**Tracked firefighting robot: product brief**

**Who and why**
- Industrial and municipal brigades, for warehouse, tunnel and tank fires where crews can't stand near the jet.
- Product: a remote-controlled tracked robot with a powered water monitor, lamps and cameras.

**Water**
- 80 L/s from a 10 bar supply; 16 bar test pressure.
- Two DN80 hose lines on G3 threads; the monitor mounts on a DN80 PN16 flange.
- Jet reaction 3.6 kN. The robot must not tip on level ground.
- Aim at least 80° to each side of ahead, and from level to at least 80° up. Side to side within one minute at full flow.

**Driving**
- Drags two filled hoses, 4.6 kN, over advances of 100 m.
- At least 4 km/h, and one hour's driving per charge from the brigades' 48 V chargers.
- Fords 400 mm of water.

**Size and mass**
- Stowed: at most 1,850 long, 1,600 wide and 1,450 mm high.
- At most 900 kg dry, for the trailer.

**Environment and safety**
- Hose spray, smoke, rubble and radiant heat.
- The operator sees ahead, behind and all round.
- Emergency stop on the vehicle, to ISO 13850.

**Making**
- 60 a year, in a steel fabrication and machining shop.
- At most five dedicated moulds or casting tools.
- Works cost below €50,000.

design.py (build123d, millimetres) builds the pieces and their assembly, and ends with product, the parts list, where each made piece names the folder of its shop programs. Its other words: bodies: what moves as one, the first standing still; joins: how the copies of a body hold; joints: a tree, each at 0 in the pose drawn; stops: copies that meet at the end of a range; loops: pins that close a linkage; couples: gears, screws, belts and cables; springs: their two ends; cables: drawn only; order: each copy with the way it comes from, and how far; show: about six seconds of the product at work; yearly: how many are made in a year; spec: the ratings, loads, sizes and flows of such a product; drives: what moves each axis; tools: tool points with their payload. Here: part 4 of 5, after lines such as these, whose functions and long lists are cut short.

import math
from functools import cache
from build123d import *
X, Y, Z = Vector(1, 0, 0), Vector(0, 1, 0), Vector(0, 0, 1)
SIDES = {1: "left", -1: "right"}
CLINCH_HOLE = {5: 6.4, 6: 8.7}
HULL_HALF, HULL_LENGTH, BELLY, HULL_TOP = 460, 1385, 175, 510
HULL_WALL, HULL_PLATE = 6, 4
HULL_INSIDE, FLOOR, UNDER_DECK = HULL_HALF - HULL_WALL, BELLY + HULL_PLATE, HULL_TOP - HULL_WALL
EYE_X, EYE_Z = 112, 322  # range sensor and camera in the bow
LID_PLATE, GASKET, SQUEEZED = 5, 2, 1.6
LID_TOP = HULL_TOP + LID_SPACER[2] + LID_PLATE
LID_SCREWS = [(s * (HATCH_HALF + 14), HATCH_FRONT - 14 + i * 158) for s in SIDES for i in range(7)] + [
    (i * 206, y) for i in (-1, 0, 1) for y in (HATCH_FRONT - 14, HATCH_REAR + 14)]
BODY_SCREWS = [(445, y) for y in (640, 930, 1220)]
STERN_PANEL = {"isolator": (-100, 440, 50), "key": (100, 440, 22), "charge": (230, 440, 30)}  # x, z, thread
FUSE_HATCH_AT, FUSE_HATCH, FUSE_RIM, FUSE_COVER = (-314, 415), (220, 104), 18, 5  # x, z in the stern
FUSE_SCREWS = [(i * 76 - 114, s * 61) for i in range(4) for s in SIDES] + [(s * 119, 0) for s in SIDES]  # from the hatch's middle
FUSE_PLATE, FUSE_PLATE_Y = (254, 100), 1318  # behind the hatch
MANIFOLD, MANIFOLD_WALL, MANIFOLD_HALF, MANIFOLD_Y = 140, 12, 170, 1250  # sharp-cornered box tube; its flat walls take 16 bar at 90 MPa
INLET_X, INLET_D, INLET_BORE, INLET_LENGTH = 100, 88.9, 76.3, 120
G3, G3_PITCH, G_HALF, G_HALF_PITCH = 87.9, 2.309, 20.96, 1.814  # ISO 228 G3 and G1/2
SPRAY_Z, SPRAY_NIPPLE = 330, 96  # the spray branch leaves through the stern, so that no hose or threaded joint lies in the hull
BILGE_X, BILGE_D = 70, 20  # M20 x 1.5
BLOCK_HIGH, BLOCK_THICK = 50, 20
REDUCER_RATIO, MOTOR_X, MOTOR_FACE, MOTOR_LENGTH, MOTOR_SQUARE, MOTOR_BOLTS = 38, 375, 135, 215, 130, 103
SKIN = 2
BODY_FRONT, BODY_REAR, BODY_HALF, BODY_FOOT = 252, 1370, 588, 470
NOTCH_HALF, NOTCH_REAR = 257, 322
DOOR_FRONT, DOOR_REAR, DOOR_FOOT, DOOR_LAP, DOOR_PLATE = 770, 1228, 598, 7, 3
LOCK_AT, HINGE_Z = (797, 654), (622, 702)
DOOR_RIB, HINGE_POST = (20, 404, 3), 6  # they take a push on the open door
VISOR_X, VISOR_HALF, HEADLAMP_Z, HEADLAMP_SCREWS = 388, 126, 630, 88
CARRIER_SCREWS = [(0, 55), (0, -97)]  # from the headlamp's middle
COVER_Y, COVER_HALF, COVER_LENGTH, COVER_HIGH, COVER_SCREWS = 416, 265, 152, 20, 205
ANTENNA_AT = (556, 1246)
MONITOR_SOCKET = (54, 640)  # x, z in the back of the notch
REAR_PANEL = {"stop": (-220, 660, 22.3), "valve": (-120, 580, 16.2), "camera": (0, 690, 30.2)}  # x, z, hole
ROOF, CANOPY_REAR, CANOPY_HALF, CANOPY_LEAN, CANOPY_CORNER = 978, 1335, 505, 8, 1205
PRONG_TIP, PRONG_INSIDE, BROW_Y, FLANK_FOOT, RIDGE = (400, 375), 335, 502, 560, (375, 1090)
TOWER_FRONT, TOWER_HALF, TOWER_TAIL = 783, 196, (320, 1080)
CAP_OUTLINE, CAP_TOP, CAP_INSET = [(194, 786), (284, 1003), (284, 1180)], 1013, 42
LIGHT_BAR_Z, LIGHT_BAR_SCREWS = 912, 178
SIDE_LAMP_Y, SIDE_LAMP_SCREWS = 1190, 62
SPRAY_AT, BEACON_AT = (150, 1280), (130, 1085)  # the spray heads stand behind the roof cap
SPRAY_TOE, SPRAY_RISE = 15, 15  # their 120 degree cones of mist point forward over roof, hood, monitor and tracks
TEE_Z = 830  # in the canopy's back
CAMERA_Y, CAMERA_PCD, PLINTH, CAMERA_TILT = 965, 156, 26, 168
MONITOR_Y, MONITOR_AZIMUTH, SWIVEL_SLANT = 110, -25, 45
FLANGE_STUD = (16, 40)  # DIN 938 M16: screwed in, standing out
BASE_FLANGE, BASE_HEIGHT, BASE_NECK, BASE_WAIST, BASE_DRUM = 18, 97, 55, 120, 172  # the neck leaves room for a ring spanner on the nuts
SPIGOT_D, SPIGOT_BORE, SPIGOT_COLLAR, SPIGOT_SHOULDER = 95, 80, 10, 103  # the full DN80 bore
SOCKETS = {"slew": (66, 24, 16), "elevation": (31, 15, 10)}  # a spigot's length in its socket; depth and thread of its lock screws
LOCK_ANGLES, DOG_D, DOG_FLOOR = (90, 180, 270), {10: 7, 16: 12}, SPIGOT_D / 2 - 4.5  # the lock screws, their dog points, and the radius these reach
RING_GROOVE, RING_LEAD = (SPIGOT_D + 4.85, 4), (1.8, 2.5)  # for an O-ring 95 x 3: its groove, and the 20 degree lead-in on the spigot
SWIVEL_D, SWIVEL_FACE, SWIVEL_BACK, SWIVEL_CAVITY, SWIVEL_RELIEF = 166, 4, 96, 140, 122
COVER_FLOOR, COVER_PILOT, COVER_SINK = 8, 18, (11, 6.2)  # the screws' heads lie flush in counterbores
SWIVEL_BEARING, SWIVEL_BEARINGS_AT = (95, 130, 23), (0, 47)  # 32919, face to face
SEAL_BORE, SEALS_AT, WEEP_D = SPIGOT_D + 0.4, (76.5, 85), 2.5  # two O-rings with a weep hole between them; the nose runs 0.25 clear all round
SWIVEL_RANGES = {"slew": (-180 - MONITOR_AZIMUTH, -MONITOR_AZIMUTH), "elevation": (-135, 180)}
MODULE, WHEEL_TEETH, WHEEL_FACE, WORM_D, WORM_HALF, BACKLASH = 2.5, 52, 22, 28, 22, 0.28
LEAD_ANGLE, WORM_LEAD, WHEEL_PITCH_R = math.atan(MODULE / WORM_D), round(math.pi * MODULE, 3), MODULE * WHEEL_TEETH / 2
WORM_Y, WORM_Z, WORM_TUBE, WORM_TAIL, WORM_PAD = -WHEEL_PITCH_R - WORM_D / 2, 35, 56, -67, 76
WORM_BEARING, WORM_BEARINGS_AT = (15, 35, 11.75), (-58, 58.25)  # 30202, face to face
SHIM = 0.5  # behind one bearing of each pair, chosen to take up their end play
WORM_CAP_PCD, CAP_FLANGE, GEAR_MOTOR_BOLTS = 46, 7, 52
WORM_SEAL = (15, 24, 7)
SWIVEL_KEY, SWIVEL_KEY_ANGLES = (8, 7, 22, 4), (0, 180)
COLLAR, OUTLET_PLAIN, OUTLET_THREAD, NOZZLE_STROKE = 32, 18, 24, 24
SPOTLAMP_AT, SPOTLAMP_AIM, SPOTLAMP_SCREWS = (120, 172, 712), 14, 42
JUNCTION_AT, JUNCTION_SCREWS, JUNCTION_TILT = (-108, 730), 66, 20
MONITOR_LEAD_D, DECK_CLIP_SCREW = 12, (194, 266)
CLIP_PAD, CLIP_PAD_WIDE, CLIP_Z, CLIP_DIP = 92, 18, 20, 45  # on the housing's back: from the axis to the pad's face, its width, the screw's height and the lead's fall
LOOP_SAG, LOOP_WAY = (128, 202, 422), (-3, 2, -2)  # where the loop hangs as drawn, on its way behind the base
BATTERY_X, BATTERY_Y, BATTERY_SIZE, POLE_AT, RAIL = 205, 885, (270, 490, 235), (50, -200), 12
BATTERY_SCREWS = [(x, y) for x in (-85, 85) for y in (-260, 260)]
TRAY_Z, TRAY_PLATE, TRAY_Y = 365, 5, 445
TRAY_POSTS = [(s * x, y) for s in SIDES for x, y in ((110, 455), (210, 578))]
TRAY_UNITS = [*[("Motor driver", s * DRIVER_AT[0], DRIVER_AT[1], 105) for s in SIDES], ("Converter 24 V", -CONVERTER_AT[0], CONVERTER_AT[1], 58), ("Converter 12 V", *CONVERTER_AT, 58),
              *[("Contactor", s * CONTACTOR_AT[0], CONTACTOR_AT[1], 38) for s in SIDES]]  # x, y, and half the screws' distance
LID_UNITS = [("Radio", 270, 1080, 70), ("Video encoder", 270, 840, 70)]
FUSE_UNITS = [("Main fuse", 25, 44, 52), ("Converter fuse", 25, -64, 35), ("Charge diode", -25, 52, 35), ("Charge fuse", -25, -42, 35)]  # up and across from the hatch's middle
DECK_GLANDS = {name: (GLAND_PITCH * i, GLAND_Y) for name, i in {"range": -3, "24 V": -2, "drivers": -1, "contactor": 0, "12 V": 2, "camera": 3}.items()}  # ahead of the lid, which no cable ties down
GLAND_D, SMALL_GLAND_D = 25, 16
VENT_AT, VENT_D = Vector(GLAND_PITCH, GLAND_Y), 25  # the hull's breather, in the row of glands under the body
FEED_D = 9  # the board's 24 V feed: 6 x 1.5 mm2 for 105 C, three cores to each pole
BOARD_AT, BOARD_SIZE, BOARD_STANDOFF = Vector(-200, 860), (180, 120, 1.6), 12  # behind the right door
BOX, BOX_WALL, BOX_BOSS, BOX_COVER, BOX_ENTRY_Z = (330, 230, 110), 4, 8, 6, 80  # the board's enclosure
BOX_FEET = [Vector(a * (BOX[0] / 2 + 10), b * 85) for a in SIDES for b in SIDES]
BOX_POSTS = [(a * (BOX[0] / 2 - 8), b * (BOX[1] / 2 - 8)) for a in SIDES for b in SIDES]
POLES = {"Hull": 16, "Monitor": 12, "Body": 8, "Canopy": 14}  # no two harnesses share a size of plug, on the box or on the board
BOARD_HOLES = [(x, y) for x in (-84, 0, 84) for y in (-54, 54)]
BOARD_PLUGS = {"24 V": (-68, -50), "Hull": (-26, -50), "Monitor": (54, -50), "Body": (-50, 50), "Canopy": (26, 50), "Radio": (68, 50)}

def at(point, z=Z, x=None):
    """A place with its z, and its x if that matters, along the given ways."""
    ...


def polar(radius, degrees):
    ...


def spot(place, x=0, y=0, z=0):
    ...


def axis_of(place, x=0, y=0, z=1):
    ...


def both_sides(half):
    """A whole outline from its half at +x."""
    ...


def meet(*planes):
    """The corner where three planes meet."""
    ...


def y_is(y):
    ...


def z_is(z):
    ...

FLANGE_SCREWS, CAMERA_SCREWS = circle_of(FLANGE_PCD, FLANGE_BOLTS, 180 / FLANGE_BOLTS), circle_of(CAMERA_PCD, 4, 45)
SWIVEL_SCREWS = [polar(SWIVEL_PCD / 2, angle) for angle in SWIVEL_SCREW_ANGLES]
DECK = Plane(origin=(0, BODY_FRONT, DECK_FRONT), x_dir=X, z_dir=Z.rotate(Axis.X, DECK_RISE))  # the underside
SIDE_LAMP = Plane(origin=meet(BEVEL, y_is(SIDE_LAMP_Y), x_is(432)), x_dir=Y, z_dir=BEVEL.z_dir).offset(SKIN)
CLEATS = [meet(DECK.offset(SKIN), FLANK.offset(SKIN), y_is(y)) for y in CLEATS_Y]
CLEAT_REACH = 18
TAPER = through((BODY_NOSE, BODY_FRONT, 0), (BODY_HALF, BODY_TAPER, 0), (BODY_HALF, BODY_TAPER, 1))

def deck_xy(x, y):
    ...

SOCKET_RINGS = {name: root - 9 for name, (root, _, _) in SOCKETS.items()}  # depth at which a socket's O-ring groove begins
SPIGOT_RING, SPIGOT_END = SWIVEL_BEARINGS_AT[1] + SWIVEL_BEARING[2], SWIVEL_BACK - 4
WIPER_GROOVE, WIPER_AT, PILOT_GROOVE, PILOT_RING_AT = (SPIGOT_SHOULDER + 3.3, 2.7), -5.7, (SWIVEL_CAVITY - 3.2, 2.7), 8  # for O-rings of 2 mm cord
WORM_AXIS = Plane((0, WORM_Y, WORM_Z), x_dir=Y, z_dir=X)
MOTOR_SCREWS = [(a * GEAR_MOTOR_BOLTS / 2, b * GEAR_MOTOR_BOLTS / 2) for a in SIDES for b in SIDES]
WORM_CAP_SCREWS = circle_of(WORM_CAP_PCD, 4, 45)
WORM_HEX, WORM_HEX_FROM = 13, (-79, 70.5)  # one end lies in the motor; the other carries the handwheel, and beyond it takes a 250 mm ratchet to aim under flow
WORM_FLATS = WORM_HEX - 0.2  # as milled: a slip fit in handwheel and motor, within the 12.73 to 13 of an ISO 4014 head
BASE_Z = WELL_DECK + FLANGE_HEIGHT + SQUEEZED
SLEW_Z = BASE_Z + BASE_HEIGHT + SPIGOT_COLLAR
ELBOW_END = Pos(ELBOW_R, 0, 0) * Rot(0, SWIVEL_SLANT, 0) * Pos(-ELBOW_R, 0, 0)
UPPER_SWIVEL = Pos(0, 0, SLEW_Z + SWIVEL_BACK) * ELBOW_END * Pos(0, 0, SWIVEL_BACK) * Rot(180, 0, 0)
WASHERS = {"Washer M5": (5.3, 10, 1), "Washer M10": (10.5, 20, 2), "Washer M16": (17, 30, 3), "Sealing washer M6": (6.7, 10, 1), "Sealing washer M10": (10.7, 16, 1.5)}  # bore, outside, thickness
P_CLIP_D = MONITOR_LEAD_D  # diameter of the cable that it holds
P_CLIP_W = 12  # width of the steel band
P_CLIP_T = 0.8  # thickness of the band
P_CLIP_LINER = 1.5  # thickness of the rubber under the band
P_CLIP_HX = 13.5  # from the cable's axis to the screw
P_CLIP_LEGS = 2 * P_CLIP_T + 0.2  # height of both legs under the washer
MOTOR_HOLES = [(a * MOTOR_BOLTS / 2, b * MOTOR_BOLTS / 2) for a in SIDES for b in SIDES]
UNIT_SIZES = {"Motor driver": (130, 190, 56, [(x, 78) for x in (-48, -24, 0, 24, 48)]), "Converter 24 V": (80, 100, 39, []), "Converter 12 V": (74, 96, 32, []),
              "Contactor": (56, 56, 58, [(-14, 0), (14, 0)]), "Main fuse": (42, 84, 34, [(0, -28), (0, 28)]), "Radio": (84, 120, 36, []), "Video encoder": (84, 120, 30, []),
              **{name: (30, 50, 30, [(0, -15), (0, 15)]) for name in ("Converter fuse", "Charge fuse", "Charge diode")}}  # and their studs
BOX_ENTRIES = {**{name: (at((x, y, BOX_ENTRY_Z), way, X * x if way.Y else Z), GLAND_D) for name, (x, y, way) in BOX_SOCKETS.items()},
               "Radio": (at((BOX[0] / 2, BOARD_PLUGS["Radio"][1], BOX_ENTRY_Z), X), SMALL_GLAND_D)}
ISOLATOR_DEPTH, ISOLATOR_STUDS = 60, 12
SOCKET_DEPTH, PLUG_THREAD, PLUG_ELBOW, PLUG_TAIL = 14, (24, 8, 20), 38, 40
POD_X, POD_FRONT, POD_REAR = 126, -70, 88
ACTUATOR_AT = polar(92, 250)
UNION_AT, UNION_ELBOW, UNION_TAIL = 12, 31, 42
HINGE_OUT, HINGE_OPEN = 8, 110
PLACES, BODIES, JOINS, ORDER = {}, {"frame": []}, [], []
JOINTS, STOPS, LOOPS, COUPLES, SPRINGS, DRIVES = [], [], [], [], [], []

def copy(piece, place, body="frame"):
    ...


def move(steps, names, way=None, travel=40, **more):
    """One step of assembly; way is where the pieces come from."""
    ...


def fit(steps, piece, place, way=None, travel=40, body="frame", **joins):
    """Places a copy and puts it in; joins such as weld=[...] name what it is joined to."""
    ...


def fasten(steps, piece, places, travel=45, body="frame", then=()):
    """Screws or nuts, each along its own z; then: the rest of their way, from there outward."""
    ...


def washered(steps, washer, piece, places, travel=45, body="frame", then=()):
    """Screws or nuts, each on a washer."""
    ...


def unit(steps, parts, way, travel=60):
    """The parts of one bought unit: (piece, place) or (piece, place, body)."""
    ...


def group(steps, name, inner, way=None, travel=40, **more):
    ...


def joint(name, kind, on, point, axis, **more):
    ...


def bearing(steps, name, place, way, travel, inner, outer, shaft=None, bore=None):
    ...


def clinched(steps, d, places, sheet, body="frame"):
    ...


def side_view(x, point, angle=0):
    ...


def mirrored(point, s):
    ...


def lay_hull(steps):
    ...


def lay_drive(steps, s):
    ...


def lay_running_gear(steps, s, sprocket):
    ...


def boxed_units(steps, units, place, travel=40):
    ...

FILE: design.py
def lay_electrics(steps, motors):
    for s, place in motors.items():
        stator, rotor, *_ = move(steps, [copy("Motor stator", place), copy("Motor rotor", place, SIDES[s] + " rotor"), copy("Motor brake", place), copy("Motor encoder", place)],
                                 path=[Y * 170, X * (-s * 60), Z * 320])
        fasten(steps, "Cap screw M8x30", [place * Pos(x, y, -14) * Rot(180, 0, 0) for x, y in MOTOR_HOLES], 340, then=[X * (-s * 60), Z * 300])
        DRIVES.append({"joint": SIDES[s] + " track", "by": [stator, rotor], "rated": 341, "peak": 680, "speed": 474, "brake": True})
    loaded = []
    fit(loaded, "Tray", Pos(0, 0, TRAY_Z))
    boxed_units(loaded, TRAY_UNITS, Pos(0, 0, TRAY_Z + TRAY_PLATE))
    group(steps, "drive tray", loaded, path=[Z * 10, Y * 135, Z * 170])
    fasten(steps, "Cap screw M8x16", [Pos(x, y, TRAY_Z + TRAY_PLATE) for x, y in TRAY_POSTS])
    for s in SIDES:
        fit(steps, "Battery", Pos(s * BATTERY_X, BATTERY_Y, FLOOR + RAIL), Z, 350)
        fasten(steps, "Cap screw M8x16", [Pos(s * BATTERY_X + x, BATTERY_Y + y, FLOOR + RAIL + 5) for x, y in BATTERY_SCREWS])
    for piece, name, nut in (("Isolator", "isolator", "M50"), ("Key switch", "key", "M22"), ("Charge socket", "charge", "M30")):
        panel_mounted(steps, [piece], ASTERN[name], "Panel nut " + nut, 70, [Z * 120], HULL_PLATE)
    boxed_units(steps, FUSE_UNITS, FUSES, 80)
    hatch = at((FUSE_HATCH_AT[0], HULL_LENGTH, FUSE_HATCH_AT[1]), Y)
    fit(steps, "Fuse gasket", hatch, Y)
    fit(steps, "Fuse cover", hatch * Pos(0, 0, SQUEEZED), Y)
    fasten(steps, "Cap screw M5x14", [hatch * Pos(x, y, SQUEEZED + FUSE_COVER) for x, y in FUSE_SCREWS], 20)
    fit(steps, "Lid gasket", Pos(0, 0, HULL_TOP), Z)
    fasten(steps, "Lid spacer", [Pos(x, y, HULL_TOP) for x, y in LID_SCREWS])
    fit(steps, "Lid", Pos(0, 0, LID_TOP - LID_PLATE), Z)
    fasten(steps, "Cap screw M6x16", [Pos(x, y, LID_TOP) for x, y in LID_SCREWS])
    fasten(steps, "Gland M16", [Pos(x, y, HULL_TOP) for x, y in DECK_GLANDS.values()])
    fasten(steps, "Hull vent", [Pos(VENT_AT + Z * HULL_TOP)])
    boxed_units(steps, LID_UNITS, Pos(0, 0, LID_TOP))
    control, box = [], CONTROL_BOX
    fit(control, "Control box", box)
    fasten(control, "Board standoff", [box * Pos(x, y, BOX_BOSS) for x, y in BOARD_HOLES], 120)
    fit(control, "Controller board", BOARD, Z, 110)
    fasten(control, "Cap screw M3x6", [BOARD * Pos(x, y, BOARD_SIZE[2]) for x, y in BOARD_HOLES], 110)
    for name, (place, _) in BOX_ENTRIES.items():
        fasten(control, name + " socket" if name in POLES else "Gland M16", [box * place], 20)
    fit(control, "Control box cover", box * Pos(0, 0, BOX[2]), Z)
    fasten(control, "Cap screw M5x14", [box * Pos(x, y, BOX[2] + BOX_COVER) for x, y in BOX_POSTS], 20)
    group(steps, "controller", control, Z)
    fasten(steps, "Cap screw M5x10", [box * Pos(foot + Z * 4) for foot in BOX_FEET], 130)
    fasten(steps, "Hull plug", [box * BOX_ENTRIES["Hull"][0]], 20)


def panel_mounted(steps, pieces, place, nut, travel=60, then=(), sheet=SKIN):
    """Through a hole in a sheet, with a lock nut behind it."""
    first, *bonded = unit(steps, [(piece, place) for piece in pieces], axis_of(place), travel)
    JOINS.extend([part, first, "glue"] for part in bonded)
    fasten(steps, nut, [place * Pos(0, 0, -sheet) * Rot(180, 0, 0)], travel, then=then)


def lamp(steps, name, place, screws, sheet):
    clinched(steps, 5, [place * Pos(s * screws, 0, -SKIN) * Rot(180, 0, 0) for s in SIDES], sheet)
    JOINS.append([*unit(steps, [(name + part, place) for part in ("", " lens")], axis_of(place)), "glue"])  # the lens comes bonded in
    fasten(steps, "Button screw M5x10", [place * Pos(s * screws, 0, 3) for s in SIDES], 20)


SPRAY_VALVE = at((0, MANIFOLD_Y + MANIFOLD / 2 + SPRAY_NIPPLE - 12, SPRAY_Z), Y)
TEE, UNION = at((0, CANOPY_REAR, TEE_Z), -Y), at((0, CANOPY_REAR + UNION_AT, TEE_Z), Y)
FUSES = at((FUSE_HATCH_AT[0], FUSE_PLATE_Y, FUSE_HATCH_AT[1]), Y, Z)
ASTERN = {name: at((x, HULL_LENGTH, z), Y) for name, (x, z, _) in STERN_PANEL.items()}
CONTROL_BOX = Pos(BOARD_AT + Z * LID_TOP)
BOARD = CONTROL_BOX * Pos(0, 0, BOX_BOSS + BOARD_STANDOFF)
HEADLAMPS = {s: at((s * VISOR_X, BODY_FRONT, HEADLAMP_Z), -Y, X) for s in SIDES}
SIDE_LAMPS = {s: at(mirrored(SIDE_LAMP.origin, s), mirrored(SIDE_LAMP.z_dir, s), Y * s) for s in SIDES}
LIGHT_BAR = at((0, TOWER_FRONT - SKIN, LIGHT_BAR_Z), -Y, X)
REAR = {name: at((x, BODY_REAR + SKIN, z), Y) for name, (x, z, _) in REAR_PANEL.items()}
NOTCH_SOCKET = at((MONITOR_SOCKET[0], NOTCH_REAR - SKIN, MONITOR_SOCKET[1]), -Y)
ANTENNA = DECK.location * Pos(*deck_xy(*ANTENNA_AT), SKIN)
CAMERA = Pos(0, CAMERA_Y, CAP_TOP + SKIN + PLINTH)


def lay_body(steps):
    body, top = [], DECK.location
    deck = fit(body, "Body deck", top)
    cleat_screws = [top * Pos(*p, 0) for p in both_sides([deck_xy(c.X + CLEAT_REACH, c.Y) for c in CLEATS])]
    clinched(body, 6, [place * Rot(180, 0, 0) for place in cleat_screws], deck)
    cover = top * Pos(*deck_xy(0, COVER_Y), SKIN)
    JOINS.extend([post, deck, "press"] for post in move(body, [copy("Cover standoff", cover * Pos(s * COVER_SCREWS, 0, -SKIN)) for s in SIDES], -DECK.z_dir, 30))
    sides = {s: fit(body, SIDES[s].title() + " body side", Location(), (s, 0, -0.5), weld=[deck]) for s in SIDES}
    front = fit(body, "Body front", Location(), -Y, 90, weld=[deck, *sides.values()])
    fit(body, "Body back", y_is(BODY_REAR + SKIN).location, Y, weld=[deck, *sides.values()])
    for s in SIDES:
        fit(body, "Visor", Pos(s * VISOR_X, BODY_FRONT - SKIN, HEADLAMP_Z), -Y, weld=[front])
    locks = {}
    for s in SIDES:
        name, out = SIDES[s] + " door", X * s
        post, = move(body, [copy("Hinge post", side_view(s * (BODY_HALF - HINGE_POST / 2), (0, 0)))], path=[out * -220, Z * -260])
        JOINS.extend([post, sheet, "weld"] for sheet in (sides[s], deck))
        ribbed = []
        door = fit(ribbed, "Door", side_view(s * (BODY_HALF + SKIN + DOOR_PLATE / 2) - DOOR_PLATE / 2, (0, 0)), body=name)
        for z in HINGE_Z:
            fit(ribbed, "Door rib", Pos(s * (BODY_HALF + SKIN - DOOR_RIB[0] / 2), DOOR_REAR - DOOR_LAP - 2, z), -out, 20, name, weld=[door])
        group(body, name, ribbed, out)
        for z in HINGE_Z:
            place = at((s * (BODY_HALF + SKIN + HINGE_OUT), DOOR_REAR + 5, z), Z * s, out)
            leaf, strap = unit(body, [("Hinge leaf", place), ("Hinge strap", place, name)], out, 20)
            JOINS.extend([[leaf, sides[s], "weld"], [strap, door, "weld"]])
        joint(name, "hinge", "frame", place.position, Z * s, range=[0, HINGE_OPEN], after={SIDES[s] + " lock": 90}, holds_by="hand")
        STOPS.extend([{"joint": name, "at": 0, "between": [door, sides[s]]}, {"joint": name, "at": HINGE_OPEN, "between": [strap, leaf]}])
        locks[s] = at((s * (BODY_HALF + SKIN + DOOR_PLATE), *LOCK_AT), out, -Y)
    for s, place in locks.items():
        door, lock = SIDES[s] + " door", SIDES[s] + " lock"
        unit(body, [("Lock body", place, door), ("Lock plug", place, lock)], X * s, 30)
        fit(body, "Lock nut", place * Pos(0, 0, -DOOR_PLATE - 4), X * -s, 200, door)
        fit(body, "Lock cam", place, X * -s, 200, lock)
        fasten(body, "Button screw M5x10", [place * Pos(0, 0, -19) * Rot(180, 0, 0)], 200, lock)
        joint(lock, "hinge", door, place.position, X, range=[0, 90])
        taper = TAPER.offset(SKIN)
        fit(body, "Corner pad", at(mirrored(meet(taper, y_is(BODY_FRONT + 25), z_is(636)), s), mirrored(taper.z_dir, s), mirrored(taper.z_dir.cross(Z), s)), X * s, glue=[sides[s]])
        light = []
        carrier = fit(light, "Lamp carrier", HEADLAMPS[s])
        clinched(light, 5, [HEADLAMPS[s] * Pos(x, y, -SKIN) * Rot(180, 0, 0) for x, y in CARRIER_SCREWS], carrier)
        lamp(light, "Headlamp", HEADLAMPS[s], HEADLAMP_SCREWS, carrier)
        group(body, SIDES[s] + " headlamp", light, path=[Y * 130, X * (-s * 120), Z * -220])
        fasten(body, "Button screw M5x10", [HEADLAMPS[s] * Pos(x, y, SKIN) for x, y in CARRIER_SCREWS], 20)
    panel_mounted(body, ["Stop button"], REAR["stop"], "Panel nut M22")
    panel_mounted(body, ["Gland M16"], REAR["valve"], "Panel nut M16")
    panel_mounted(body, ["Rear camera", "Rear camera window"], REAR["camera"], "Panel nut M30")
    panel_mounted(body, ["Monitor socket"], NOTCH_SOCKET, "Panel nut M25", 20)
    panel_mounted(body, ["Antenna"], ANTENNA, "Panel nut M16", 40, [X * -200, Z * -220])
    group(steps, "body", body, Z, 100)
    fasten(steps, "Cap screw M6x10", [Pos(x, y, HULL_TOP + SKIN) for x, y in both_sides(BODY_SCREWS)], 20)
    for name in ("Monitor", "Body", "Canopy"):  # the canopy's is within reach of the right door
        fasten(steps, name + " plug", [CONTROL_BOX * BOX_ENTRIES[name][0]], 14, then=[Z * 200])
    fit(steps, "Deck cover", cover, DECK.z_dir)
    fasten(steps, "Button screw M5x10", [cover * Pos(s * COVER_SCREWS, 0, COVER_HIGH + SKIN) for s in SIDES], 20)

    canopy = []
    hood = fit(canopy, "Hood", Location())
    flanks = {s: fit(canopy, SIDES[s].title() + " flank", Location(), X * s, weld=[hood]) for s in SIDES}
    fit(canopy, "Canopy back", y_is(CANOPY_REAR + SKIN).location, Y, weld=[hood, *flanks.values()])
    for s in SIDES:
        fit(canopy, "Prong cheek", side_view(s * (PRONG_INSIDE + SKIN / 2) - SKIN / 2, (0, 0)), -Z, weld=[hood])
        for foot in CLEATS:
            fit(canopy, "Cleat", at(mirrored(top.position + DECK.y_dir * deck_xy(0, foot.Y)[1] + X * foot.X + DECK.z_dir * SKIN, s), DECK.z_dir, X * s), X * s, weld=[flanks[s]])
    tower = fit(canopy, "Tower", Location(), Z, 130, weld=[hood])
    lid = fit(canopy, "Tower top", Pos(0, 0, ROOF), Z, weld=[tower, hood])
    cap = fit(canopy, "Roof cap", Pos(0, 0, ROOF + SKIN), Z, weld=[lid, hood])
    lamp(canopy, "Light bar", LIGHT_BAR, LIGHT_BAR_SCREWS, tower)
    for s in SIDES:
        lamp(canopy, "Side lamp", SIDE_LAMPS[s], SIDE_LAMP_SCREWS, flanks[s])
        panel_mounted(canopy, ["Spray head"], at((s * SPRAY_AT[0], SPRAY_AT[1], ROOF + SKIN), Z, polar(1, s * SPRAY_TOE - 90)), "Panel nut G half", 45)
    panel_mounted(canopy, ["Hose tee"], TEE, "Panel nut M25", 30)
    panel_mounted(canopy, ["Beacon base", "Beacon dome"], Pos(*BEACON_AT, CAP_TOP + SKIN), "Panel nut M16", 14, [Vector(-70, -120, 0), Z * -320])
    bolts = [CAMERA * Pos(p) for p in CAMERA_SCREWS]
    clinched(canopy, 6, [place * Pos(0, 0, -PLINTH - SKIN) * Rot(180, 0, 0) for place in bolts], cap)
    fit(canopy, "Camera plinth", CAMERA * Pos(0, 0, -PLINTH), Z)
    pods = CAMERA * Pos(0, 0, CAMERA_TILT)
    base, yoke, head, *_ = unit(canopy, [("Camera base", CAMERA), ("Camera yoke", CAMERA, "camera pan"), ("Camera pods", pods, "camera tilt"),
                                         *[(name, pods * at((s * POD_X, POD_FRONT + 4, 0), -Y), "camera tilt") for s, name in ((-1, "Camera window"), (1, "Infrared window"))]], Z)
    for place in bolts:
        fasten(canopy, "Cap screw M6x40", [place * Pos(0, 0, 6)], 42, then=[X * place.position.X * 3])
    group(steps, "canopy", canopy, Z)
    fasten(steps, "Button screw M6x12", [place * Pos(0, 0, SKIN + 3) for place in cleat_screws], 16)
    fit(steps, "Hose union", UNION, Y)
    joint("camera pan", "hinge", "frame", CAMERA.position, Z, range=[-180, 180])
    joint("camera tilt", "hinge", "camera pan", pods.position, X, range=[-90, 90])
    # The camera has no brakes: its worms lock themselves
    DRIVES.extend([{"joint": "camera pan", "by": [base, yoke], "rated": 4, "peak": 6, "speed": 40, "brake": True},
                   {"joint": "camera tilt", "by": [yoke, head], "rated": 4, "peak": 6, "speed": 30, "brake": True}])


TURRET = Pos(0, MONITOR_Y, 0) * Rot(0, 0, MONITOR_AZIMUTH)
SWIVELS = {"slew": TURRET * Pos(0, 0, SLEW_Z), "elevation": TURRET * UPPER_SWIVEL}
GEAR_MOTORS = {"slew": (30, 36, 35), "elevation": (7, 8.5, 70)}  # rated and peak N m, rpm
WORM_EFFICIENCY = 0.32  # at a friction of 0.15, with the losses of its bearings
WORM_FRAME = at((0, WORM_Y, WORM_Z), X, -Y)
UPPER_ELBOW = SWIVELS["elevation"] * Pos(0, 0, -SPIGOT_COLLAR - COLLAR) * Rot(0, 180, 0)
NOZZLE = UPPER_ELBOW * ELBOW_END * Rot(0, 0, 180) * Pos(0, 0, OUTLET_PLAIN + 4)
SPOTLAMP = TURRET * Pos(*SPOTLAMP_AT) * Rot(0, 0, SPOTLAMP_AIM)
JUNCTION = TURRET * Plane.XZ.location * Pos(*JUNCTION_AT, LID_PLATE / 2) * Rot(0, 0, 90 + JUNCTION_TILT)
DECK_CLIP = Pos(*DECK_CLIP_SCREW, HULL_TOP) * Pos(-P_CLIP_HX, 0, 0)
TURRET_CLIP = SWIVELS["slew"] * at((-CLIP_PAD, 0, CLIP_Z), -X, Z.rotate(Axis.X, -CLIP_DIP)) * Pos(-P_CLIP_HX, 0, 0)


def clip(steps, place, way, screw, body="frame"):
    """A P-clip with its screw and washer."""
    unit(steps, [("Lead clip band", place, body), ("Lead clip liner", place, body)], way)
    washered(steps, "Washer M5", screw, [place * Pos(P_CLIP_HX, 0, P_CLIP_LEGS)], 30, body)


def lay_swivel(steps, name, housing, piece, spigot_body):
    place, worm_body, inner, closed, capped = SWIVELS[name], name + " worm", [], [], []
    up, worm_place = axis_of(place), SWIVELS[name] * WORM_FRAME
    along = axis_of(worm_place)
    for z in reversed(SEALS_AT):
        fit(steps, "Spigot O-ring", place * Pos(0, 0, z + RING_GROOVE[1] / 2), -up, 90, "slew")
    stem = fit(inner, piece, place, body=spigot_body)
    _, first = bearing(inner, "Swivel bearing", place, up, 95, spigot_body, "slew", stem)
    for angle in SWIVEL_KEY_ANGLES:
        fasten(inner, "Swivel key", [place * at(polar(SPIGOT_D / 2 - SWIVEL_KEY[3], angle) + Z * WORM_Z, polar(1, angle), Z)], 20, spigot_body)
    wheel = fit(inner, "Worm wheel", place, up, 75, spigot_body)
    bearing(inner, "Swivel bearing", place * Pos(0, 0, SWIVEL_BEARINGS_AT[1]), up, 50, spigot_body, "slew", stem, housing)
    fit(inner, "Spigot circlip", place * Pos(0, 0, SPIGOT_RING), up, 30, spigot_body)
    group(steps, name + " spigot", inner, -up, 100)
    cover = fit(closed, "Swivel cover", place, body="slew", press=[first])
    fit(closed, "Wiper O-ring", place * Pos(0, 0, WIPER_AT + WIPER_GROOVE[1] / 2), up, 30, "slew")
    fit(closed, "Cover O-ring", place * Pos(0, 0, PILOT_RING_AT + PILOT_GROOVE[1] / 2), up, 15, "slew")
    fit(closed, "Swivel shim", place * Pos(0, 0, -SHIM), up, 25, "slew")
    group(steps, name + " cover", closed, -up, 100)
    fasten(steps, "Cap screw M6x20", [place * Pos(p + Z * (COVER_SINK[1] - COVER_FLOOR)) * Rot(180, 0, 0) for p in SWIVEL_SCREWS], 30, "slew")
    worm, = move(steps, [copy("Worm", worm_place, worm_body)], along, 200, lead=WORM_LEAD, at=worm_place.position)
    for back in (worm_place * Pos(0, 0, WORM_BEARINGS_AT[0]), worm_place * Pos(0, 0, WORM_BEARINGS_AT[1] + WORM_BEARING[2]) * Rot(180, 0, 0)):
        bearing(steps, "Worm bearing", back, -axis_of(back), 70, worm_body, "slew", worm, housing)
    tail = place * WORM_AXIS.offset(WORM_TAIL).location * Rot(180, 0, 0)
    fit(steps, "Worm shim", worm_place * Pos(0, 0, WORM_BEARINGS_AT[0] - SHIM), -along, 60, "slew")
    cap = fit(capped, "Worm cap", tail, body="slew")
    fit(capped, "Worm seal", tail * Pos(0, 0, CAP_FLANGE - WORM_SEAL[2]), -along, 15, "slew", press=[cap])
    group(steps, name + " worm cap", capped, -along, 60)
    fasten(steps, "Cap screw M5x16", [tail * Pos(p + Z * CAP_FLANGE) for p in WORM_CAP_SCREWS], 20, "slew")
    knob = worm_place * Pos(0, 0, WORM_HEX_FROM[0]) * Rot(180, 0, 0)
    fit(steps, "Handwheel", knob, -along, 40, worm_body)
    fasten(steps, "Set screw M4x6", [knob * at((0, WORM_FLATS / 2 + 6, 5), Y)], 10, worm_body)
    motor = worm_place * Pos(0, 0, WORM_PAD) * Rot(180, 0, 0)
    by = unit(steps, [(name.title() + " motor", motor, "slew"), (name.title() + " motor shaft", motor, worm_body)], along, 25)
    fasten(steps, "Cap screw M5x16", [motor * Pos(x, y, -6) * Rot(180, 0, 0) for x, y in MOTOR_SCREWS], 20, "slew")
    fasten(steps, "Grease nipple", [place * at((SWIVEL_D / 2, 0, WORM_Z), X)], 12, "slew")
    joint(worm_body, "hinge", "slew", worm_place.position, along)
    COUPLES.append({"follows": worm_body, "drive": name, "ratio": WHEEL_TEETH, "between": [worm, wheel]})
    rated, peak, rpm = GEAR_MOTORS[name]
    DRIVES.append({"joint": name, "by": by, "rated": round(rated * WHEEL_TEETH * WORM_EFFICIENCY), "peak": round(peak * WHEEL_TEETH * WORM_EFFICIENCY),
                   "speed": round(6 * rpm / WHEEL_TEETH, 1), "brake": True})
    return cover


def socketed(steps, name, swivel, inner, screw, body, stops):
    """Slides a socket with its O-ring onto a swivel's spigot, and locks it. stops: the cover with the lug, and the socket with the groove."""
    place = SWIVELS[swivel] * Pos(0, 0, -SPIGOT_COLLAR)
    fit(inner, "Spigot O-ring", place * Pos(0, 0, -SOCKET_RINGS[swivel] - RING_GROOVE[1] / 2), axis_of(place), 70, body)
    group(steps, name, inner, -axis_of(place), 80)
    for angle in LOCK_ANGLES:
        fasten(steps, screw, [place * at(polar(DOG_FLOOR, angle) - Z * SOCKETS[swivel][1], polar(1, angle), Z)], 60, body)
    STOPS.extend({"joint": swivel, "at": end, "between": stops} for end in SWIVEL_RANGES[swivel])

def lay_monitor(steps):
    foot, turret, base, barrel = Pos(0, MONITOR_Y, BASE_Z), [], [], []
    fasten(steps, "Flange stud", [foot * Pos(p - Z * SQUEEZED) for p in FLANGE_SCREWS])
    fit(steps, "Flange gasket", foot * Pos(0, 0, -SQUEEZED), Z, 60)
    lower = fit(turret, "Swivel housing", SWIVELS["slew"], body="slew")
    elbow = fit(turret, "Lower elbow", SWIVELS["slew"] * Pos(0, 0, SWIVEL_BACK), Z, 40, "slew", weld=[lower])
    upper = fit(turret, "Swivel housing", SWIVELS["elevation"], -axis_of(SWIVELS["elevation"]), 40, "slew", weld=[elbow])
    fit(turret, "Lamp bracket", TURRET, axis_of(TURRET, 0, 1, 0), 40, "slew", weld=[upper])
    fit(turret, "Junction lug", TURRET * Plane.XZ.location, axis_of(TURRET, -1, 0, 0.3), 40, "slew", weld=[elbow])
    joint("slew", "hinge", "frame", (0, MONITOR_Y, SLEW_Z), Z, range=SWIVEL_RANGES["slew"])
    joint("elevation", "hinge", "slew", SWIVELS["elevation"].position, -axis_of(SWIVELS["elevation"]), range=SWIVEL_RANGES["elevation"])
    lower_cover = lay_swivel(turret, "slew", lower, "Slew spigot", "frame")
    upper_cover = lay_swivel(turret, "elevation", upper, "Spigot", "elevation")
    fit(turret, "Junction box", JUNCTION, axis_of(JUNCTION), 20, "slew")
    fasten(turret, "Cap screw M5x10", [JUNCTION * Pos(s * JUNCTION_SCREWS, 0, 4) for s in SIDES], 15, "slew")
    clip(turret, TURRET_CLIP, axis_of(TURRET_CLIP), "Cap screw M5x14", "slew")
    JOINS.append([*unit(turret, [("Spotlamp", SPOTLAMP, "slew"), ("Spotlamp glass", SPOTLAMP * at((0, 0, 46), X), "slew")], Z), "glue"])
    fasten(turret, "Cap screw M5x10", [SPOTLAMP * Pos(0, s * SPOTLAMP_SCREWS, 4) for s in SIDES], 15, "slew")
    pedestal = fit(base, "Monitor base", foot)
    socketed(turret, "monitor base", "slew", base, "Base lock screw", "frame", [lower_cover, pedestal])
    collar = fit(barrel, "Collar", UPPER_ELBOW * Pos(0, 0, -COLLAR), body="elevation")
    bend = fit(barrel, "Upper elbow", UPPER_ELBOW, axis_of(UPPER_ELBOW), 40, "elevation", weld=[collar])
    fit(barrel, "Outlet", UPPER_ELBOW * ELBOW_END, Z, 40, "elevation", weld=[bend])
    socketed(turret, "barrel", "elevation", barrel, "Collar lock screw", "elevation", [collar, upper_cover])
    group(steps, "monitor", turret, Z, 250)
    for p in FLANGE_SCREWS:  # over the stud's tip, out from under the drum and aside
        for piece, z in (("Washer M16", BASE_FLANGE), ("Flange nut", BASE_FLANGE + WASHERS["Washer M16"][2])):
            fasten(steps, piece, [foot * Pos(p + Z * z)], FLANGE_STUD[1] - SQUEEZED - z + 0.5, then=[p * 0.5, X * math.copysign(100, p.X)])
    body, actuator, sleeve = unit(steps, [("Nozzle body", NOZZLE, "elevation"), ("Nozzle actuator", NOZZLE, "elevation"), ("Nozzle sleeve", NOZZLE, "nozzle")], Z)
    fasten(steps, "Monitor plug", [NOTCH_SOCKET], 14, then=[Z * 120])
    clip(steps, DECK_CLIP, -Y, "Cap screw M5x10")
    joint("nozzle", "slide", "elevation", NOZZLE.position, Z, range=[0, NOZZLE_STROKE])
    STOPS.extend({"joint": "nozzle", "at": end, "between": [sleeve, body]} for end in (0, NOZZLE_STROKE))
    DRIVES.append({"joint": "nozzle", "by": [actuator, sleeve], "rated": 500, "peak": 750, "speed": 5, "brake": True})  # its screw locks itself


def lay_robot():
    lay_hull(ORDER)
    motors = {}
    for s in SIDES:
        sprocket, motors[s] = lay_drive(ORDER, s)
        lay_running_gear(ORDER, s, sprocket)
    lay_electrics(ORDER, motors)
    lay_body(ORDER)
    lay_monitor(ORDER)


lay_robot()


# ---------------------------------------------------------------- Cables and hoses
# Hull, body, canopy and monitor each have a harness with a keyed plug, and the spray hose a union, so that each lifts off.
# The ferrules of hoses, the lugs of power cores and the plugs on the board and on bought units are not drawn
RED_CORE, BLACK_CORE, PHASE, SHEATH, HOSE = "red rubber", "black rubber", "#e8701a rubber", "#26262a rubber", "#2a5caa rubber"
CABLES = []


def cable_way(d, *corners, body="frame"):
    """A cable's way in straight runs with round corners. A corner is a point on body, or (another body, point)."""
    bodies, points = zip(*[(c[0], Vector(c[1])) if isinstance(c, list) else (body, Vector(c)) for c in corners])
    runs = [b - a for a, b in zip(points, points[1:])]
    ways = [run.normalized() for run in runs]
    bends = [0, *[math.tan(math.radians(a.get_angle(b) / 2)) for a, b in zip(ways, ways[1:])], 0]
    way = [[bodies[0], points[0], ways[0]]]
    for i in range(1, len(runs)):
        radius = min(5 * d, *[0.95 * runs[k].length / (bends[k] + bends[k + 1]) for k in (i - 1, i)])
        way += [[bodies[i], points[i] + ways[k] * sign * radius * bends[i], ways[k]] for k, sign in ((i - 1, -1), (i, 1))]
    return [*way, [bodies[-1], points[-1], ways[-1]]]


def lead(d, finish, *corners, body="frame"):
    CABLES.append({"d": d, "finish": finish, "through": cable_way(d, *corners, body=body)})


def level(point, z):
    return Vector(point.X, point.Y, z)


def rise(point, z):
    """From a terminal straight up or down to height z."""
    return [point, level(point, z)]


def drop(point, z):
    return rise(point, z)[::-1]


def stud(piece, index, number=1):
    _, _, high, studs = UNIT_SIZES[piece]
    return spot(PLACES[piece][number - 1], *studs[index], high + 8)


def socket(piece, x, end=1, number=1):
    """On a unit's rear face, or with end=-1 on its front face."""
    return spot(PLACES[piece][number - 1], x, end * UNIT_SIZES[piece][1] / 2, 18)


def pole(side, sign):
    return Vector(side * BATTERY_X - sign * POLE_AT[0], BATTERY_Y + POLE_AT[1], FLOOR + RAIL + BATTERY_SIZE[2] + 12)


def plug(name, offset=0):
    x, y = BOARD_PLUGS[name]
    return spot(BOARD, x + offset, y, BOARD_SIZE[2])


def gland(name, below, above):
    """Up through one of the glands in the hull's deck."""
    return [Vector(*DECK_GLANDS[name], z) for z in (below, above)]


def plugged(name, angle=None, run=60):
    """Into the tail of a harness's plug on the control box; angle: where it lies in the bundle."""
    place, aside = CONTROL_BOX * BOX_ENTRIES[name][0], Vector() if angle is None else polar(6, angle)
    return [spot(place, PLUG_TAIL + x, aside.X, PLUG_ELBOW + aside.Y) for x in (run, 0)]


def lug(piece, index, way):
    """Where a core leaves the stud of a fuse sideways."""
    return stud(piece, index) - Y * 2 + way * 5


def lay_power():
    low, middle, high = 470, 482, 494  # levels under the lid
    live, switched = (spot(ASTERN["isolator"], s * ISOLATOR_STUDS, 0, -ISOLATOR_DEPTH) for s in SIDES)
    minus = stud("Motor driver", 4, 2)
    for s, number in zip(SIDES, (1, 2)):
        lead(10, RED_CORE, *rise(pole(s, 1), low + 2), level(live + Vector(s * 12, -170), low + 2), live + Vector(s * 4, -60), live + X * s * 4)
        lead(10, RED_CORE, *rise(stud("Contactor", 1), middle + 2), *drop(stud("Motor driver", 0, number), middle + 2))
        lead(10, BLACK_CORE, *rise(pole(s, -1), high + 1), *drop(stud("Motor driver", 4, number), high + 1))
        motor, driver = PLACES["Motor stator"][number - 1], PLACES["Motor driver"][number - 1]
        for k in range(3):
            lead(9, PHASE, *rise(stud("Motor driver", 2 + s * (k - 1), number), low), *drop(spot(motor, 0, 92, -115 - 20 * k), low))
        for d, start, y in ((6, spot(motor, 0, 29, -MOTOR_LENGTH - 66), 72), (5, spot(motor, 0, 61, -MOTOR_LENGTH - 24), 84)):  # encoder, brake
            side = spot(driver, s * UNIT_SIZES["Motor driver"][0] / 2, y, 30)
            lead(d, SHEATH, *rise(start, side.Z), side + X * s * (110 - y), side)
    lead(10, BLACK_CORE, pole(1, -1) - Z * 6 + Y * 9, pole(1, -1) - Z * 6 + Y * 48, pole(-1, -1) - Z * 6 + Y * 48, pole(-1, -1) - Z * 6 + Y * 9)
    start, end = switched + Vector(-5, 4), lug("Main fuse", 1, X)
    lead(10, RED_CORE, start, start - X * 40, end + X * 40, end)
    fused = lug("Main fuse", 0, Z)
    lead(10, RED_CORE, *rise(fused, middle + 4), level(fused - Y * 120, middle + 4), *drop(stud("Contactor", 0, 2), middle + 4))
    lead(10, RED_CORE, *rise(stud("Contactor", 1, 2), low), *drop(stud("Contactor", 0), low))  # the two in series
    lead(7, RED_CORE, lug("Main fuse", 0, -X), lug("Converter fuse", 1, X))
    lead(7, RED_CORE, lug("Converter fuse", 1, -Z), lug("Charge fuse", 0, Z))
    lead(7, RED_CORE, lug("Charge fuse", 1, X), lug("Charge diode", 0, -X))
    fused = lug("Converter fuse", 0, Z)
    for name, x, z in (("Converter 24 V", -2, 436), ("Converter 12 V", 2, 444)):
        plus, negative = socket(name, 24), socket(name, 14)
        lead(4, RED_CORE, *rise(fused + X * x, high + 2), level(fused + Vector(x, -120), high + 2), Vector(-60 + 2 * x, 620, 456), *drop(plus + Y * 24, 456), plus)
        lead(4, BLACK_CORE, minus - Z * 4 + X * 5, minus - Z * 4 + X * 30, level(negative + Y * 42, z), negative + Y * 26, negative)
    (plus, negative), anode, end = (spot(ASTERN["charge"], x, 0, -36) for x in (-4, 4)), lug("Charge diode", 1, X), pole(1, -1) - Z * 6 + X * 9
    lead(7, RED_CORE, plus, plus - Y * 60, level(plus + Vector(-120, -60), anode.Z), anode + X * 90, anode)
    lead(7, BLACK_CORE, negative, negative - Y * 80, level(end + Vector(40, 420), negative.Z), end + X * 40, end)


def lay_control():
    entry = LID_TOP + BOX_ENTRY_Z
    for name, header, d, aside in (("Hull", "24 V", FEED_D, -5), ("Hull", "Hull", 7, 4), ("Monitor", "Monitor", 10, 0), ("Body", "Body", 8, 0), ("Canopy", "Canopy", 9, 0)):  # inside the box
        place = CONTROL_BOX * BOX_ENTRIES[name][0]
        lead(d, SHEATH, spot(place, aside, 0, -SOCKET_DEPTH), spot(place, aside, 0, -SOCKET_DEPTH - 14), *drop(plug(header), entry))
    radio = socket("Radio", -24, -1)
    for name, d, end in (("24 V", FEED_D, plugged("Hull", 0)), ("12 V", 7, [Vector(170, 700, entry), radio + Vector(-76, -200), radio - Y * 45, radio])):
        out = socket("Converter " + name, -24)
        lead(d, SHEATH, out, out + Y * 30, level(out + Y * 30, 452), *gland(name, 452, entry), *end)
    coil = spot(PLACES["Contactor"][0], -28, 0, 20)
    lead(5, SHEATH, coil, coil - X * 24, level(coil - X * 24 - Y * 50, 450), *gland("contactor", 462, entry), *plugged("Hull", 90, 100))
    lead(5, SHEATH, coil, spot(PLACES["Contactor"][1], 28, 0, 20))  # its other two cores, to the second contactor
    left, right = (spot(place, -s * UNIT_SIZES["Motor driver"][0] / 2, 20, 44) for s, place in zip(SIDES, PLACES["Motor driver"]))
    lead(5, SHEATH, left, right)
    lead(5, SHEATH, right + Y * 10, Vector(DECK_GLANDS["drivers"][0], right.Y + 10, right.Z), *gland("drivers", 440, entry), *plugged("Hull", 180, 80))
    video = socket("Video encoder", 30, -1)
    for s, name, end in ((1, "camera", [level(video - Y * 200, entry), video - Y * 60, video]), (-1, "range", plugged("Hull", 270, 40))):
        eye = Vector(s * EYE_X, 48, EYE_Z)  # along the main pipe, and up in front of the tray
        lead(5, SHEATH, eye, eye + Y * 226, level(eye + Y * 226, 466), *gland(name, 466, entry), *end)
    key, remote = spot(ASTERN["key"], z=-50), socket("Converter 24 V", -14)
    lead(5, SHEATH, key, key - Y * 60, Vector(-10, 1150, key.Z), Vector(-10, 640, key.Z), Vector(-10, 560, 402), Vector(-10, 470, 402), remote + Y * 40, remote)  # between the contactors
    lead(4, SHEATH, *[spot(PLACES[name][0], -s * UNIT_SIZES[name][0] / 2, 0, 16) for s, name in zip(SIDES, ("Converter 12 V", "Converter 24 V"))])
    stop = spot(REAR["stop"], z=-50)
    lead(6, SHEATH, stop, stop - Y * 60, Vector(-330, 900, 690), *plugged("Body", 0, 50))
    valve = spot(SPRAY_VALVE, 0, -18, 75)
    lead(5, SHEATH, *rise(valve, 420), *[spot(REAR["valve"], z=z) for z in (70, -60)], Vector(-310, 880, 680), *plugged("Body", 90, 40))
    serial, wall = socket("Radio", 0, -1), CONTROL_BOX * BOX_ENTRIES["Radio"][0]
    lead(5, SHEATH, serial, serial - Y * 50, spot(wall, z=110), *drop(plug("Radio"), entry))
    lead(6, SHEATH, socket("Radio", 26, -1), socket("Video encoder", 26))
    aerial, rear = socket("Radio", 24), socket("Video encoder", -24)
    lead(5, SHEATH, spot(ANTENNA, z=-14), spot(ANTENNA, z=-90), aerial + Y * 60, aerial)
    eye = spot(REAR["camera"], z=-48)
    lead(5, SHEATH, eye, eye - Y * 50, Vector(170, 1020, 600), rear + Y * 40, rear)
    for s in SIDES:
        back = HEADLAMPS[s].position
        lead(6, SHEATH, back, back + Y * 130, Vector(-380 + s * 20, 740, 680), *plugged("Body", 225 + s * 45, 45))
        lead(5, SHEATH, SIDE_LAMPS[s].position, spot(SIDE_LAMPS[s], z=-50), Vector(s * 300, 1050, 820), *plugged("Canopy", 36 * s, 120))
        tee, head = spot(TEE, s * 34, 0, 26), Vector(s * SPRAY_AT[0], SPRAY_AT[1], ROOF + SKIN - 34)
        lead(14, HOSE, tee, tee + X * s * 36, *drop(head, TEE_Z))
    outlet, union = spot(SPRAY_VALVE, 0, -42, 31), spot(UNION, UNION_TAIL, 0, UNION_ELBOW)  # up the stern, round the rear camera
    lead(14, HOSE, *rise(outlet, 510), level(union + Vector(110, 16), 620), union + Vector(110, 16), union + X * 30, union)
    lead(6, SHEATH, LIGHT_BAR.position, LIGHT_BAR.position + Y * 90, Vector(-40, 900, 800), *plugged("Canopy", 108, 140))
    beacon = Vector(*BEACON_AT, CAP_TOP + SKIN - 14)
    lead(4, SHEATH, *rise(beacon, ROOF + 9), Vector(70, 990, ROOF + 9), Vector(70, 990, 820), *plugged("Canopy", 252, 150))
    lead(7, SHEATH, *rise(CAMERA.position - X * 8, 800), *plugged("Canopy", 180, 130))
    video = socket("Video encoder", 0)
    lead(5, SHEATH, *rise(CAMERA.position + X * 8, 780), *drop(video + Y * 30, 640), video)


def lay_monitor_leads():
    def turret(*points):
        return [spot(TURRET, *p) for p in points]

    def box(y, z):
        """Out of the junction box's lower end."""
        return [spot(JUNCTION, x, y, z) for x in (-54, -96)]

    def clipped(place, along):
        """On the axis of a P-clip."""
        return spot(place, 0, along, P_CLIP_D / 2 + P_CLIP_LINER + P_CLIP_T)

    inside, tail = spot(NOTCH_SOCKET, z=-SOCKET_DEPTH), spot(NOTCH_SOCKET, PLUG_TAIL, 0, PLUG_ELBOW)
    lead(MONITOR_LEAD_D, SHEATH, inside, inside + Y * 200, *plugged("Monitor", run=140))
    foot = clipped(DECK_CLIP, 45)
    fixed = cable_way(MONITOR_LEAD_D, tail, tail + X * 20, level(foot, tail.Z), foot, clipped(DECK_CLIP, P_CLIP_W / 2))
    loop = [["frame", clipped(DECK_CLIP, -P_CLIP_W / 2), -Y], ["frame", Vector(LOOP_SAG), Vector(LOOP_WAY).normalized()]]  # 450 of cable hang free from clip to clip
    turning = cable_way(MONITOR_LEAD_D, clipped(TURRET_CLIP, P_CLIP_W / 2), clipped(TURRET_CLIP, -28), *box(20, 40)[::-1], body="slew")
    CABLES.append({"d": MONITOR_LEAD_D, "finish": SHEATH, "through": [*fixed, *loop, *turning]})
    (slew,), (elevation,) = PLACES["Slew motor"], PLACES["Elevation motor"]
    top = spot(slew, 0, 31, -40)
    lead(7, SHEATH, *box(-22, 46), *turret((-30, -96, 630)), top + Z * 34, top, body="slew")
    side = spot(elevation, -31, 0, -60)
    lead(6, SHEATH, *box(0, 12), *turret((-105, 35, 622), (-20, 150, 600)), spot(elevation, -70, 0, -60), side, body="slew")
    lead(5, SHEATH, *box(-14, 12), *turret((-105, 30, 634), (-30, 150, 740)), spot(SPOTLAMP, -90, 0, 46), spot(SPOTLAMP, -55, 0, 46), body="slew")
    actuator, (near, far) = spot(NOZZLE * Pos(ACTUATOR_AT), z=44), turret((232, 34, 782), (170, -88, 828))
    lead(5, SHEATH, *box(-24, 26), *turret((40, -110, 640), (170, -60, 700)), *[["elevation", p] for p in (near, far, actuator - Z * 50, actuator)], body="slew")
    lead(12, SHEATH, *[near + (far - near) * share for share in (0.25, 0.7)], body="elevation")  # the in-line plug of the nozzle's lead


lay_power()
lay_control()
lay_monitor_leads()


def made(material, finish, *names, **more):
    return {name: {"folder": name.lower().replace(" ", "_"), "material": material, "finish": finish, **more} for name in names}


def bought(sold_as, **parts):
    """The parts of a unit, each as (material, finish, grams, threads...)."""
    return {name.replace("_", " "): {"bought": sold_as, "material": material, "finish": finish, "grams": grams, **({"threads": threads} if threads else {})}
            for name, (material, finish, grams, *threads) in parts.items()}


def thread(d, pitch, start, end, male=False):
    start, end = (Z * p if isinstance(p, (int, float)) else Vector(p) for p in (start, end))
    return {"male": male, "d": d, "pitch": pitch, "from": start, "to": end}


def rings(name, sold_as):
    return {f"{name} {part} ring": {"bought": sold_as, "material": "bearing steel 100Cr6", "finish": "steel"} for part in ("inner", "outer")}


S235, S355, DC01, C45, STAINLESS, ALUMINIUM, RUBBER = "mild steel S235", "structural steel S355", "steel DC01", "steel C45", "stainless steel 304", "aluminium 6061-T6", "rubber NR"
BLACK, NAVY, ORANGE, GRAPHITE, IVORY = "#19191b paint", "#0e1019 paint", "#f59412 paint", "#34363c paint", "#dcdfd4 paint"
PIECES = {
    **made(S235, NAVY, "Hull tub", "Bow plate", "Well", "Cheek", "Shoulder", "Hull deck", "Tow eye", "Battery rail", "Tray post", "Belly plate", "Fuse plate"),
    **made(S355, NAVY, "Hull side"),
    **made(S235, ORANGE, "Nose plate", "Door rib", "Hinge post"),
    **made(S355, ORANGE, "Door"),
    **made("aluminium 5052-H32", "aluminium", "Lid", "Tray", "Fuse cover"),
    **made("aluminium 5052-H32", GRAPHITE, "Lamp bracket", "Junction lug"),
    **made("rubber EPDM", "black rubber", "Flange gasket", "Fuse gasket"),
    **made("foam", "black rubber", "Lid gasket"),  # closed-cell EPDM sponge
    **made("rubber EPDM", "#45454c rubber", "Corner pad"),
    **made(STAINLESS, "stainless steel", "Manifold", "Manifold end", "Main pipe", "Pipe mitre", "Riser", "Drain nipple", "Cleat"),
    **made(STAINLESS, "stainless steel", "Inlet", threads=[thread(G3, G3_PITCH, INLET_LENGTH, INLET_LENGTH - 25, True)]),
    **made(STAINLESS, "stainless steel", "Spray nipple"),
    **made(STAINLESS, BLACK, "Deck flange"),
    **made(S355, BLACK, "Frame plate", "Arm plate", "Front arm plate", "Fork plate", "Adjuster block", "Hub", "Bearing housing"),
    **made(S355, BLACK, "Adjuster nut", threads=[thread(16, 2, 0, BLOCK_THICK)]),
    **made(S235, BLACK, "Outrigger", "Frame tie", "Foot", "Frame rib"),
    **made(C45, "zinc steel", "Axle", "Frame pin", "Arm pin", "Drive shaft"),
    **made(S355, "steel", "Bearing spacer"),
    **made(C45, BLACK, "Sprocket hub", "End plate"),
    **made("wear steel 450 HB", BLACK, "Sprocket"),
    **made(ALUMINIUM, BLACK, "Large rim", "Road rim", "Small rim", "Camera plinth"),
    **made(ALUMINIUM, GRAPHITE, "Wheel cap", "Swivel cover", "Worm cap"),
    **made(RUBBER, "#2a2a2c rubber", "Large tyre", "Road tyre", "Small tyre"),
    **made(DC01, ORANGE, "Left body side", "Right body side", "Body back", "Body deck", "Deck cover", "Lamp carrier", "Left flank", "Right flank", "Canopy back"),
    **made(DC01, NAVY, "Body front", "Visor", "Hood", "Prong cheek", "Tower", "Tower top"),
    **made(DC01, GRAPHITE, "Roof cap"),
    **made(ALUMINIUM, BLACK, "Monitor base"),
    **made(STAINLESS, "stainless steel", "Spigot", "Slew spigot", "Outlet"),
    **made(STAINLESS, GRAPHITE, "Collar"),
    **made("aluminium A356", GRAPHITE, "Swivel housing"),
    **made("alloy steel 42CrMo4", "blackened steel", "Worm"),
    **made("FR4", "green", "Controller board"),
    **{f"{kind} M{d}x{length}": {"bought": f"{standard} M{d}x{length}", "finish": finish} for kind, standard, finish, sizes in (
        ("Cap screw", "ISO4762", "zinc steel", ((3, 6), (5, 10), (5, 14), (5, 16), (6, 10), (6, 16), (6, 20), (6, 40), (8, 16), (8, 30))),
        ("Cap screw", "ISO4762", "blackened steel", ((10, 30), (10, 35), (10, 40))),
        ("Button screw", "ISO7380", "stainless steel", ((5, 10), (6, 12))),
        ("Hex bolt", "ISO4017", "zinc steel", ((10, 20), (16, 35), (16, 130))),
        ("Set screw", "ISO4026", "blackened steel", ((4, 6),))) for d, length in sizes},
    "Nut M6": {"bought": "ISO4032 M6"},
    "Adjuster lock nut": {"bought": "ISO4032 M16"},
    "Flange nut": {"bought": "ISO4032 M16", "finish": "zinc steel"},
    **{f"Washer M{d}": {"bought": f"ISO7089 M{d}"} for d in (5, 10, 16)},
    **bought("bonded sealing washer M6, 6.7 x 10 x 1", Sealing_washer_M6=(S235, "zinc steel", 0.3)),
    **bought("bonded sealing washer M10, 10.7 x 16 x 1.5", Sealing_washer_M10=(S235, "zinc steel", 1)),
    **bought("shim ring DIN 988 25 x 35 x 0.5", Worm_shim=(DC01, "steel", 1.8)),
    **bought("bearing shim 120 x 130 x 0.5", Swivel_shim=(DC01, "steel", 7.5)),
    **bought("spacer sleeve 6.4 x 10 x 4", Lid_spacer=(STAINLESS, "stainless steel", 1.5)),
    **bought("grease nipple M6, DIN 71412 A, straight", Grease_nipple=(S235, "zinc steel", 3.1, thread(6, 1, 0, -5.5, True))),
    **bought("screw plug DIN 908 M20 x 1.5 with sealing ring", Bilge_plug=(STAINLESS, "stainless steel", 42, thread(BILGE_D, 1.5, 0, -12, True))),
    **bought("throated worm wheel, module 2.5, 52 teeth, for a one-start worm of 28 (GB/T 10085), aluminium bronze CuAl10Fe5Ni5, bored 95 with two keyways", Worm_wheel=("bronze", "bronze", 1070)),
    **bought("stud DIN 938 M16 x 40, 8.8", Flange_stud=(C45, "zinc steel", 80, thread(16, 2, -FLANGE_STUD[0], FLANGE_STUD[1], True))),
    **bought("dog-point set screw ISO 4028 M16 x 40", Base_lock_screw=(C45, "blackened steel", 48, thread(16, 2, 8, 40, True))),
    **bought("dog-point set screw ISO 4028 M10 x 25", Collar_lock_screw=(C45, "blackened steel", 11, thread(10, 1.5, 5, 25, True))),
    "Nose stud": {"bought": "STUD M6x16", "finish": ORANGE},
    "Cover standoff": {"bought": "STANDOFF M5x22"},
    **{f"Clinch nut M{d}": {"bought": f"CLINCH M{d}"} for d in CLINCH_HOLE},
    **{f"Panel nut {name}": {"bought": f"lock nut {name} for panel fittings", "material": "brass", "finish": "nickel", "threads": [thread(d, pitch, 0, 5)]}
       for name, d, pitch in (("M16", 16, 1.5), ("M22", 22, 1.5), ("M25", 25, 1.5), ("M30", 30, 1.5), ("M50", 50, 1.5), ("G half", G_HALF, G_HALF_PITCH))},
    **rings("Wheel bearing", "sealed ball bearing 6205-2RS, 25 x 52 x 15"),
    **rings("Worm bearing", "taper roller bearing 30202, 15 x 35 x 11.75"),
    **rings("Swivel bearing", "taper roller bearing 32919, 95 x 130 x 23"),
    **rings("Drive bearing", "taper roller bearing 32010, 50 x 80 x 20"),
    "Housing O-ring": {"bought": "ORING 160x2", "material": "rubber NBR"},
    "Spigot O-ring": {"bought": "ORING 95x3", "material": "rubber NBR"},
    "Wiper O-ring": {"bought": "ORING 103x2", "material": "rubber NBR"},
    "Cover O-ring": {"bought": "ORING 136x2", "material": "rubber NBR"},
    **{name: {"bought": "shaft circlip DIN 471 " + size, "material": "spring steel", "finish": "blackened spring steel", "flexible": True}
       for name, size in (("Pin circlip", "12 x 1, groove 11.5 x 1.1"), ("Spigot circlip", "95 x 3, groove 91.5 x 3.15"))},
    **bought("rotary shaft seal 65 x 80 x 8, double lip, nbr", Shaft_seal=("rubber NBR", "black rubber", 25)),
    **bought("rotary shaft seal 15 x 24 x 7, double lip, nbr", Worm_seal=("rubber NBR", "black rubber", 4)),
    **bought("parallel key DIN6885 A 14 x 9 x 56", Drive_key=(C45, "steel", 52)),
    **bought("parallel key DIN6885 A 8 x 7 x 22", Swivel_key=(C45, "steel", 9)),
    **bought("flanged plain bush 12 x 14 x 9, flange 20 x 1, bronze", Pivot_bush=("phosphor bronze", "bronze", 4)),
    **bought("male-female hexagon standoff M3 x 12 + 5", Board_standoff=("brass", "brass", 2.5, thread(3, 0.5, 0, -5, True), thread(3, 0.5, BOARD_STANDOFF, BOARD_STANDOFF - 7))),
    **{name: part for harness, poles in POLES.items() for name, part in {
        **bought(f"circular panel connector M25, {poles} poles of 13 A, keyed, IP67",
                 **{harness + " socket": ("brass", "nickel", 60, thread(GLAND_D, 1.5, 0, -8, True), thread(PLUG_THREAD[0], 1.5, PLUG_THREAD[2], PLUG_THREAD[1] - 2, True))}),
        **bought(f"angled circular cable connector, {poles} poles of 13 A, keyed, IP67", **{harness + " plug": ("PA6", "black plastic", 60, thread(PLUG_THREAD[0], 1.5, *PLUG_THREAD[1:]))})}.items()},
    **bought("brass cable gland M16 x 1.5, IP68", Gland_M16=("brass", "nickel", 24, thread(SMALL_GLAND_D, 1.5, 0, -8, True))),
    **bought("membrane vent M25 x 1.5, 1200 L/h at 70 mbar, IP68", Hull_vent=("brass", "nickel", 60, thread(VENT_D, 1.5, 0, -8, True))),
    **bought("rubber track 230 x 72 x 47, steel cords and links, flame-retardant", Track=(RUBBER, "#3b3938 rubber", 52000)),
    **bought("coil-over damper, 185 long, stroke 46, 12 mm eyes; spring 118 N/mm, free length 130, fitted 119",
             Damper_body=(C45, BLACK, 750), Damper_rod=(C45, "blackened steel", 330), Damper_spring=("spring steel", GRAPHITE, 480)),
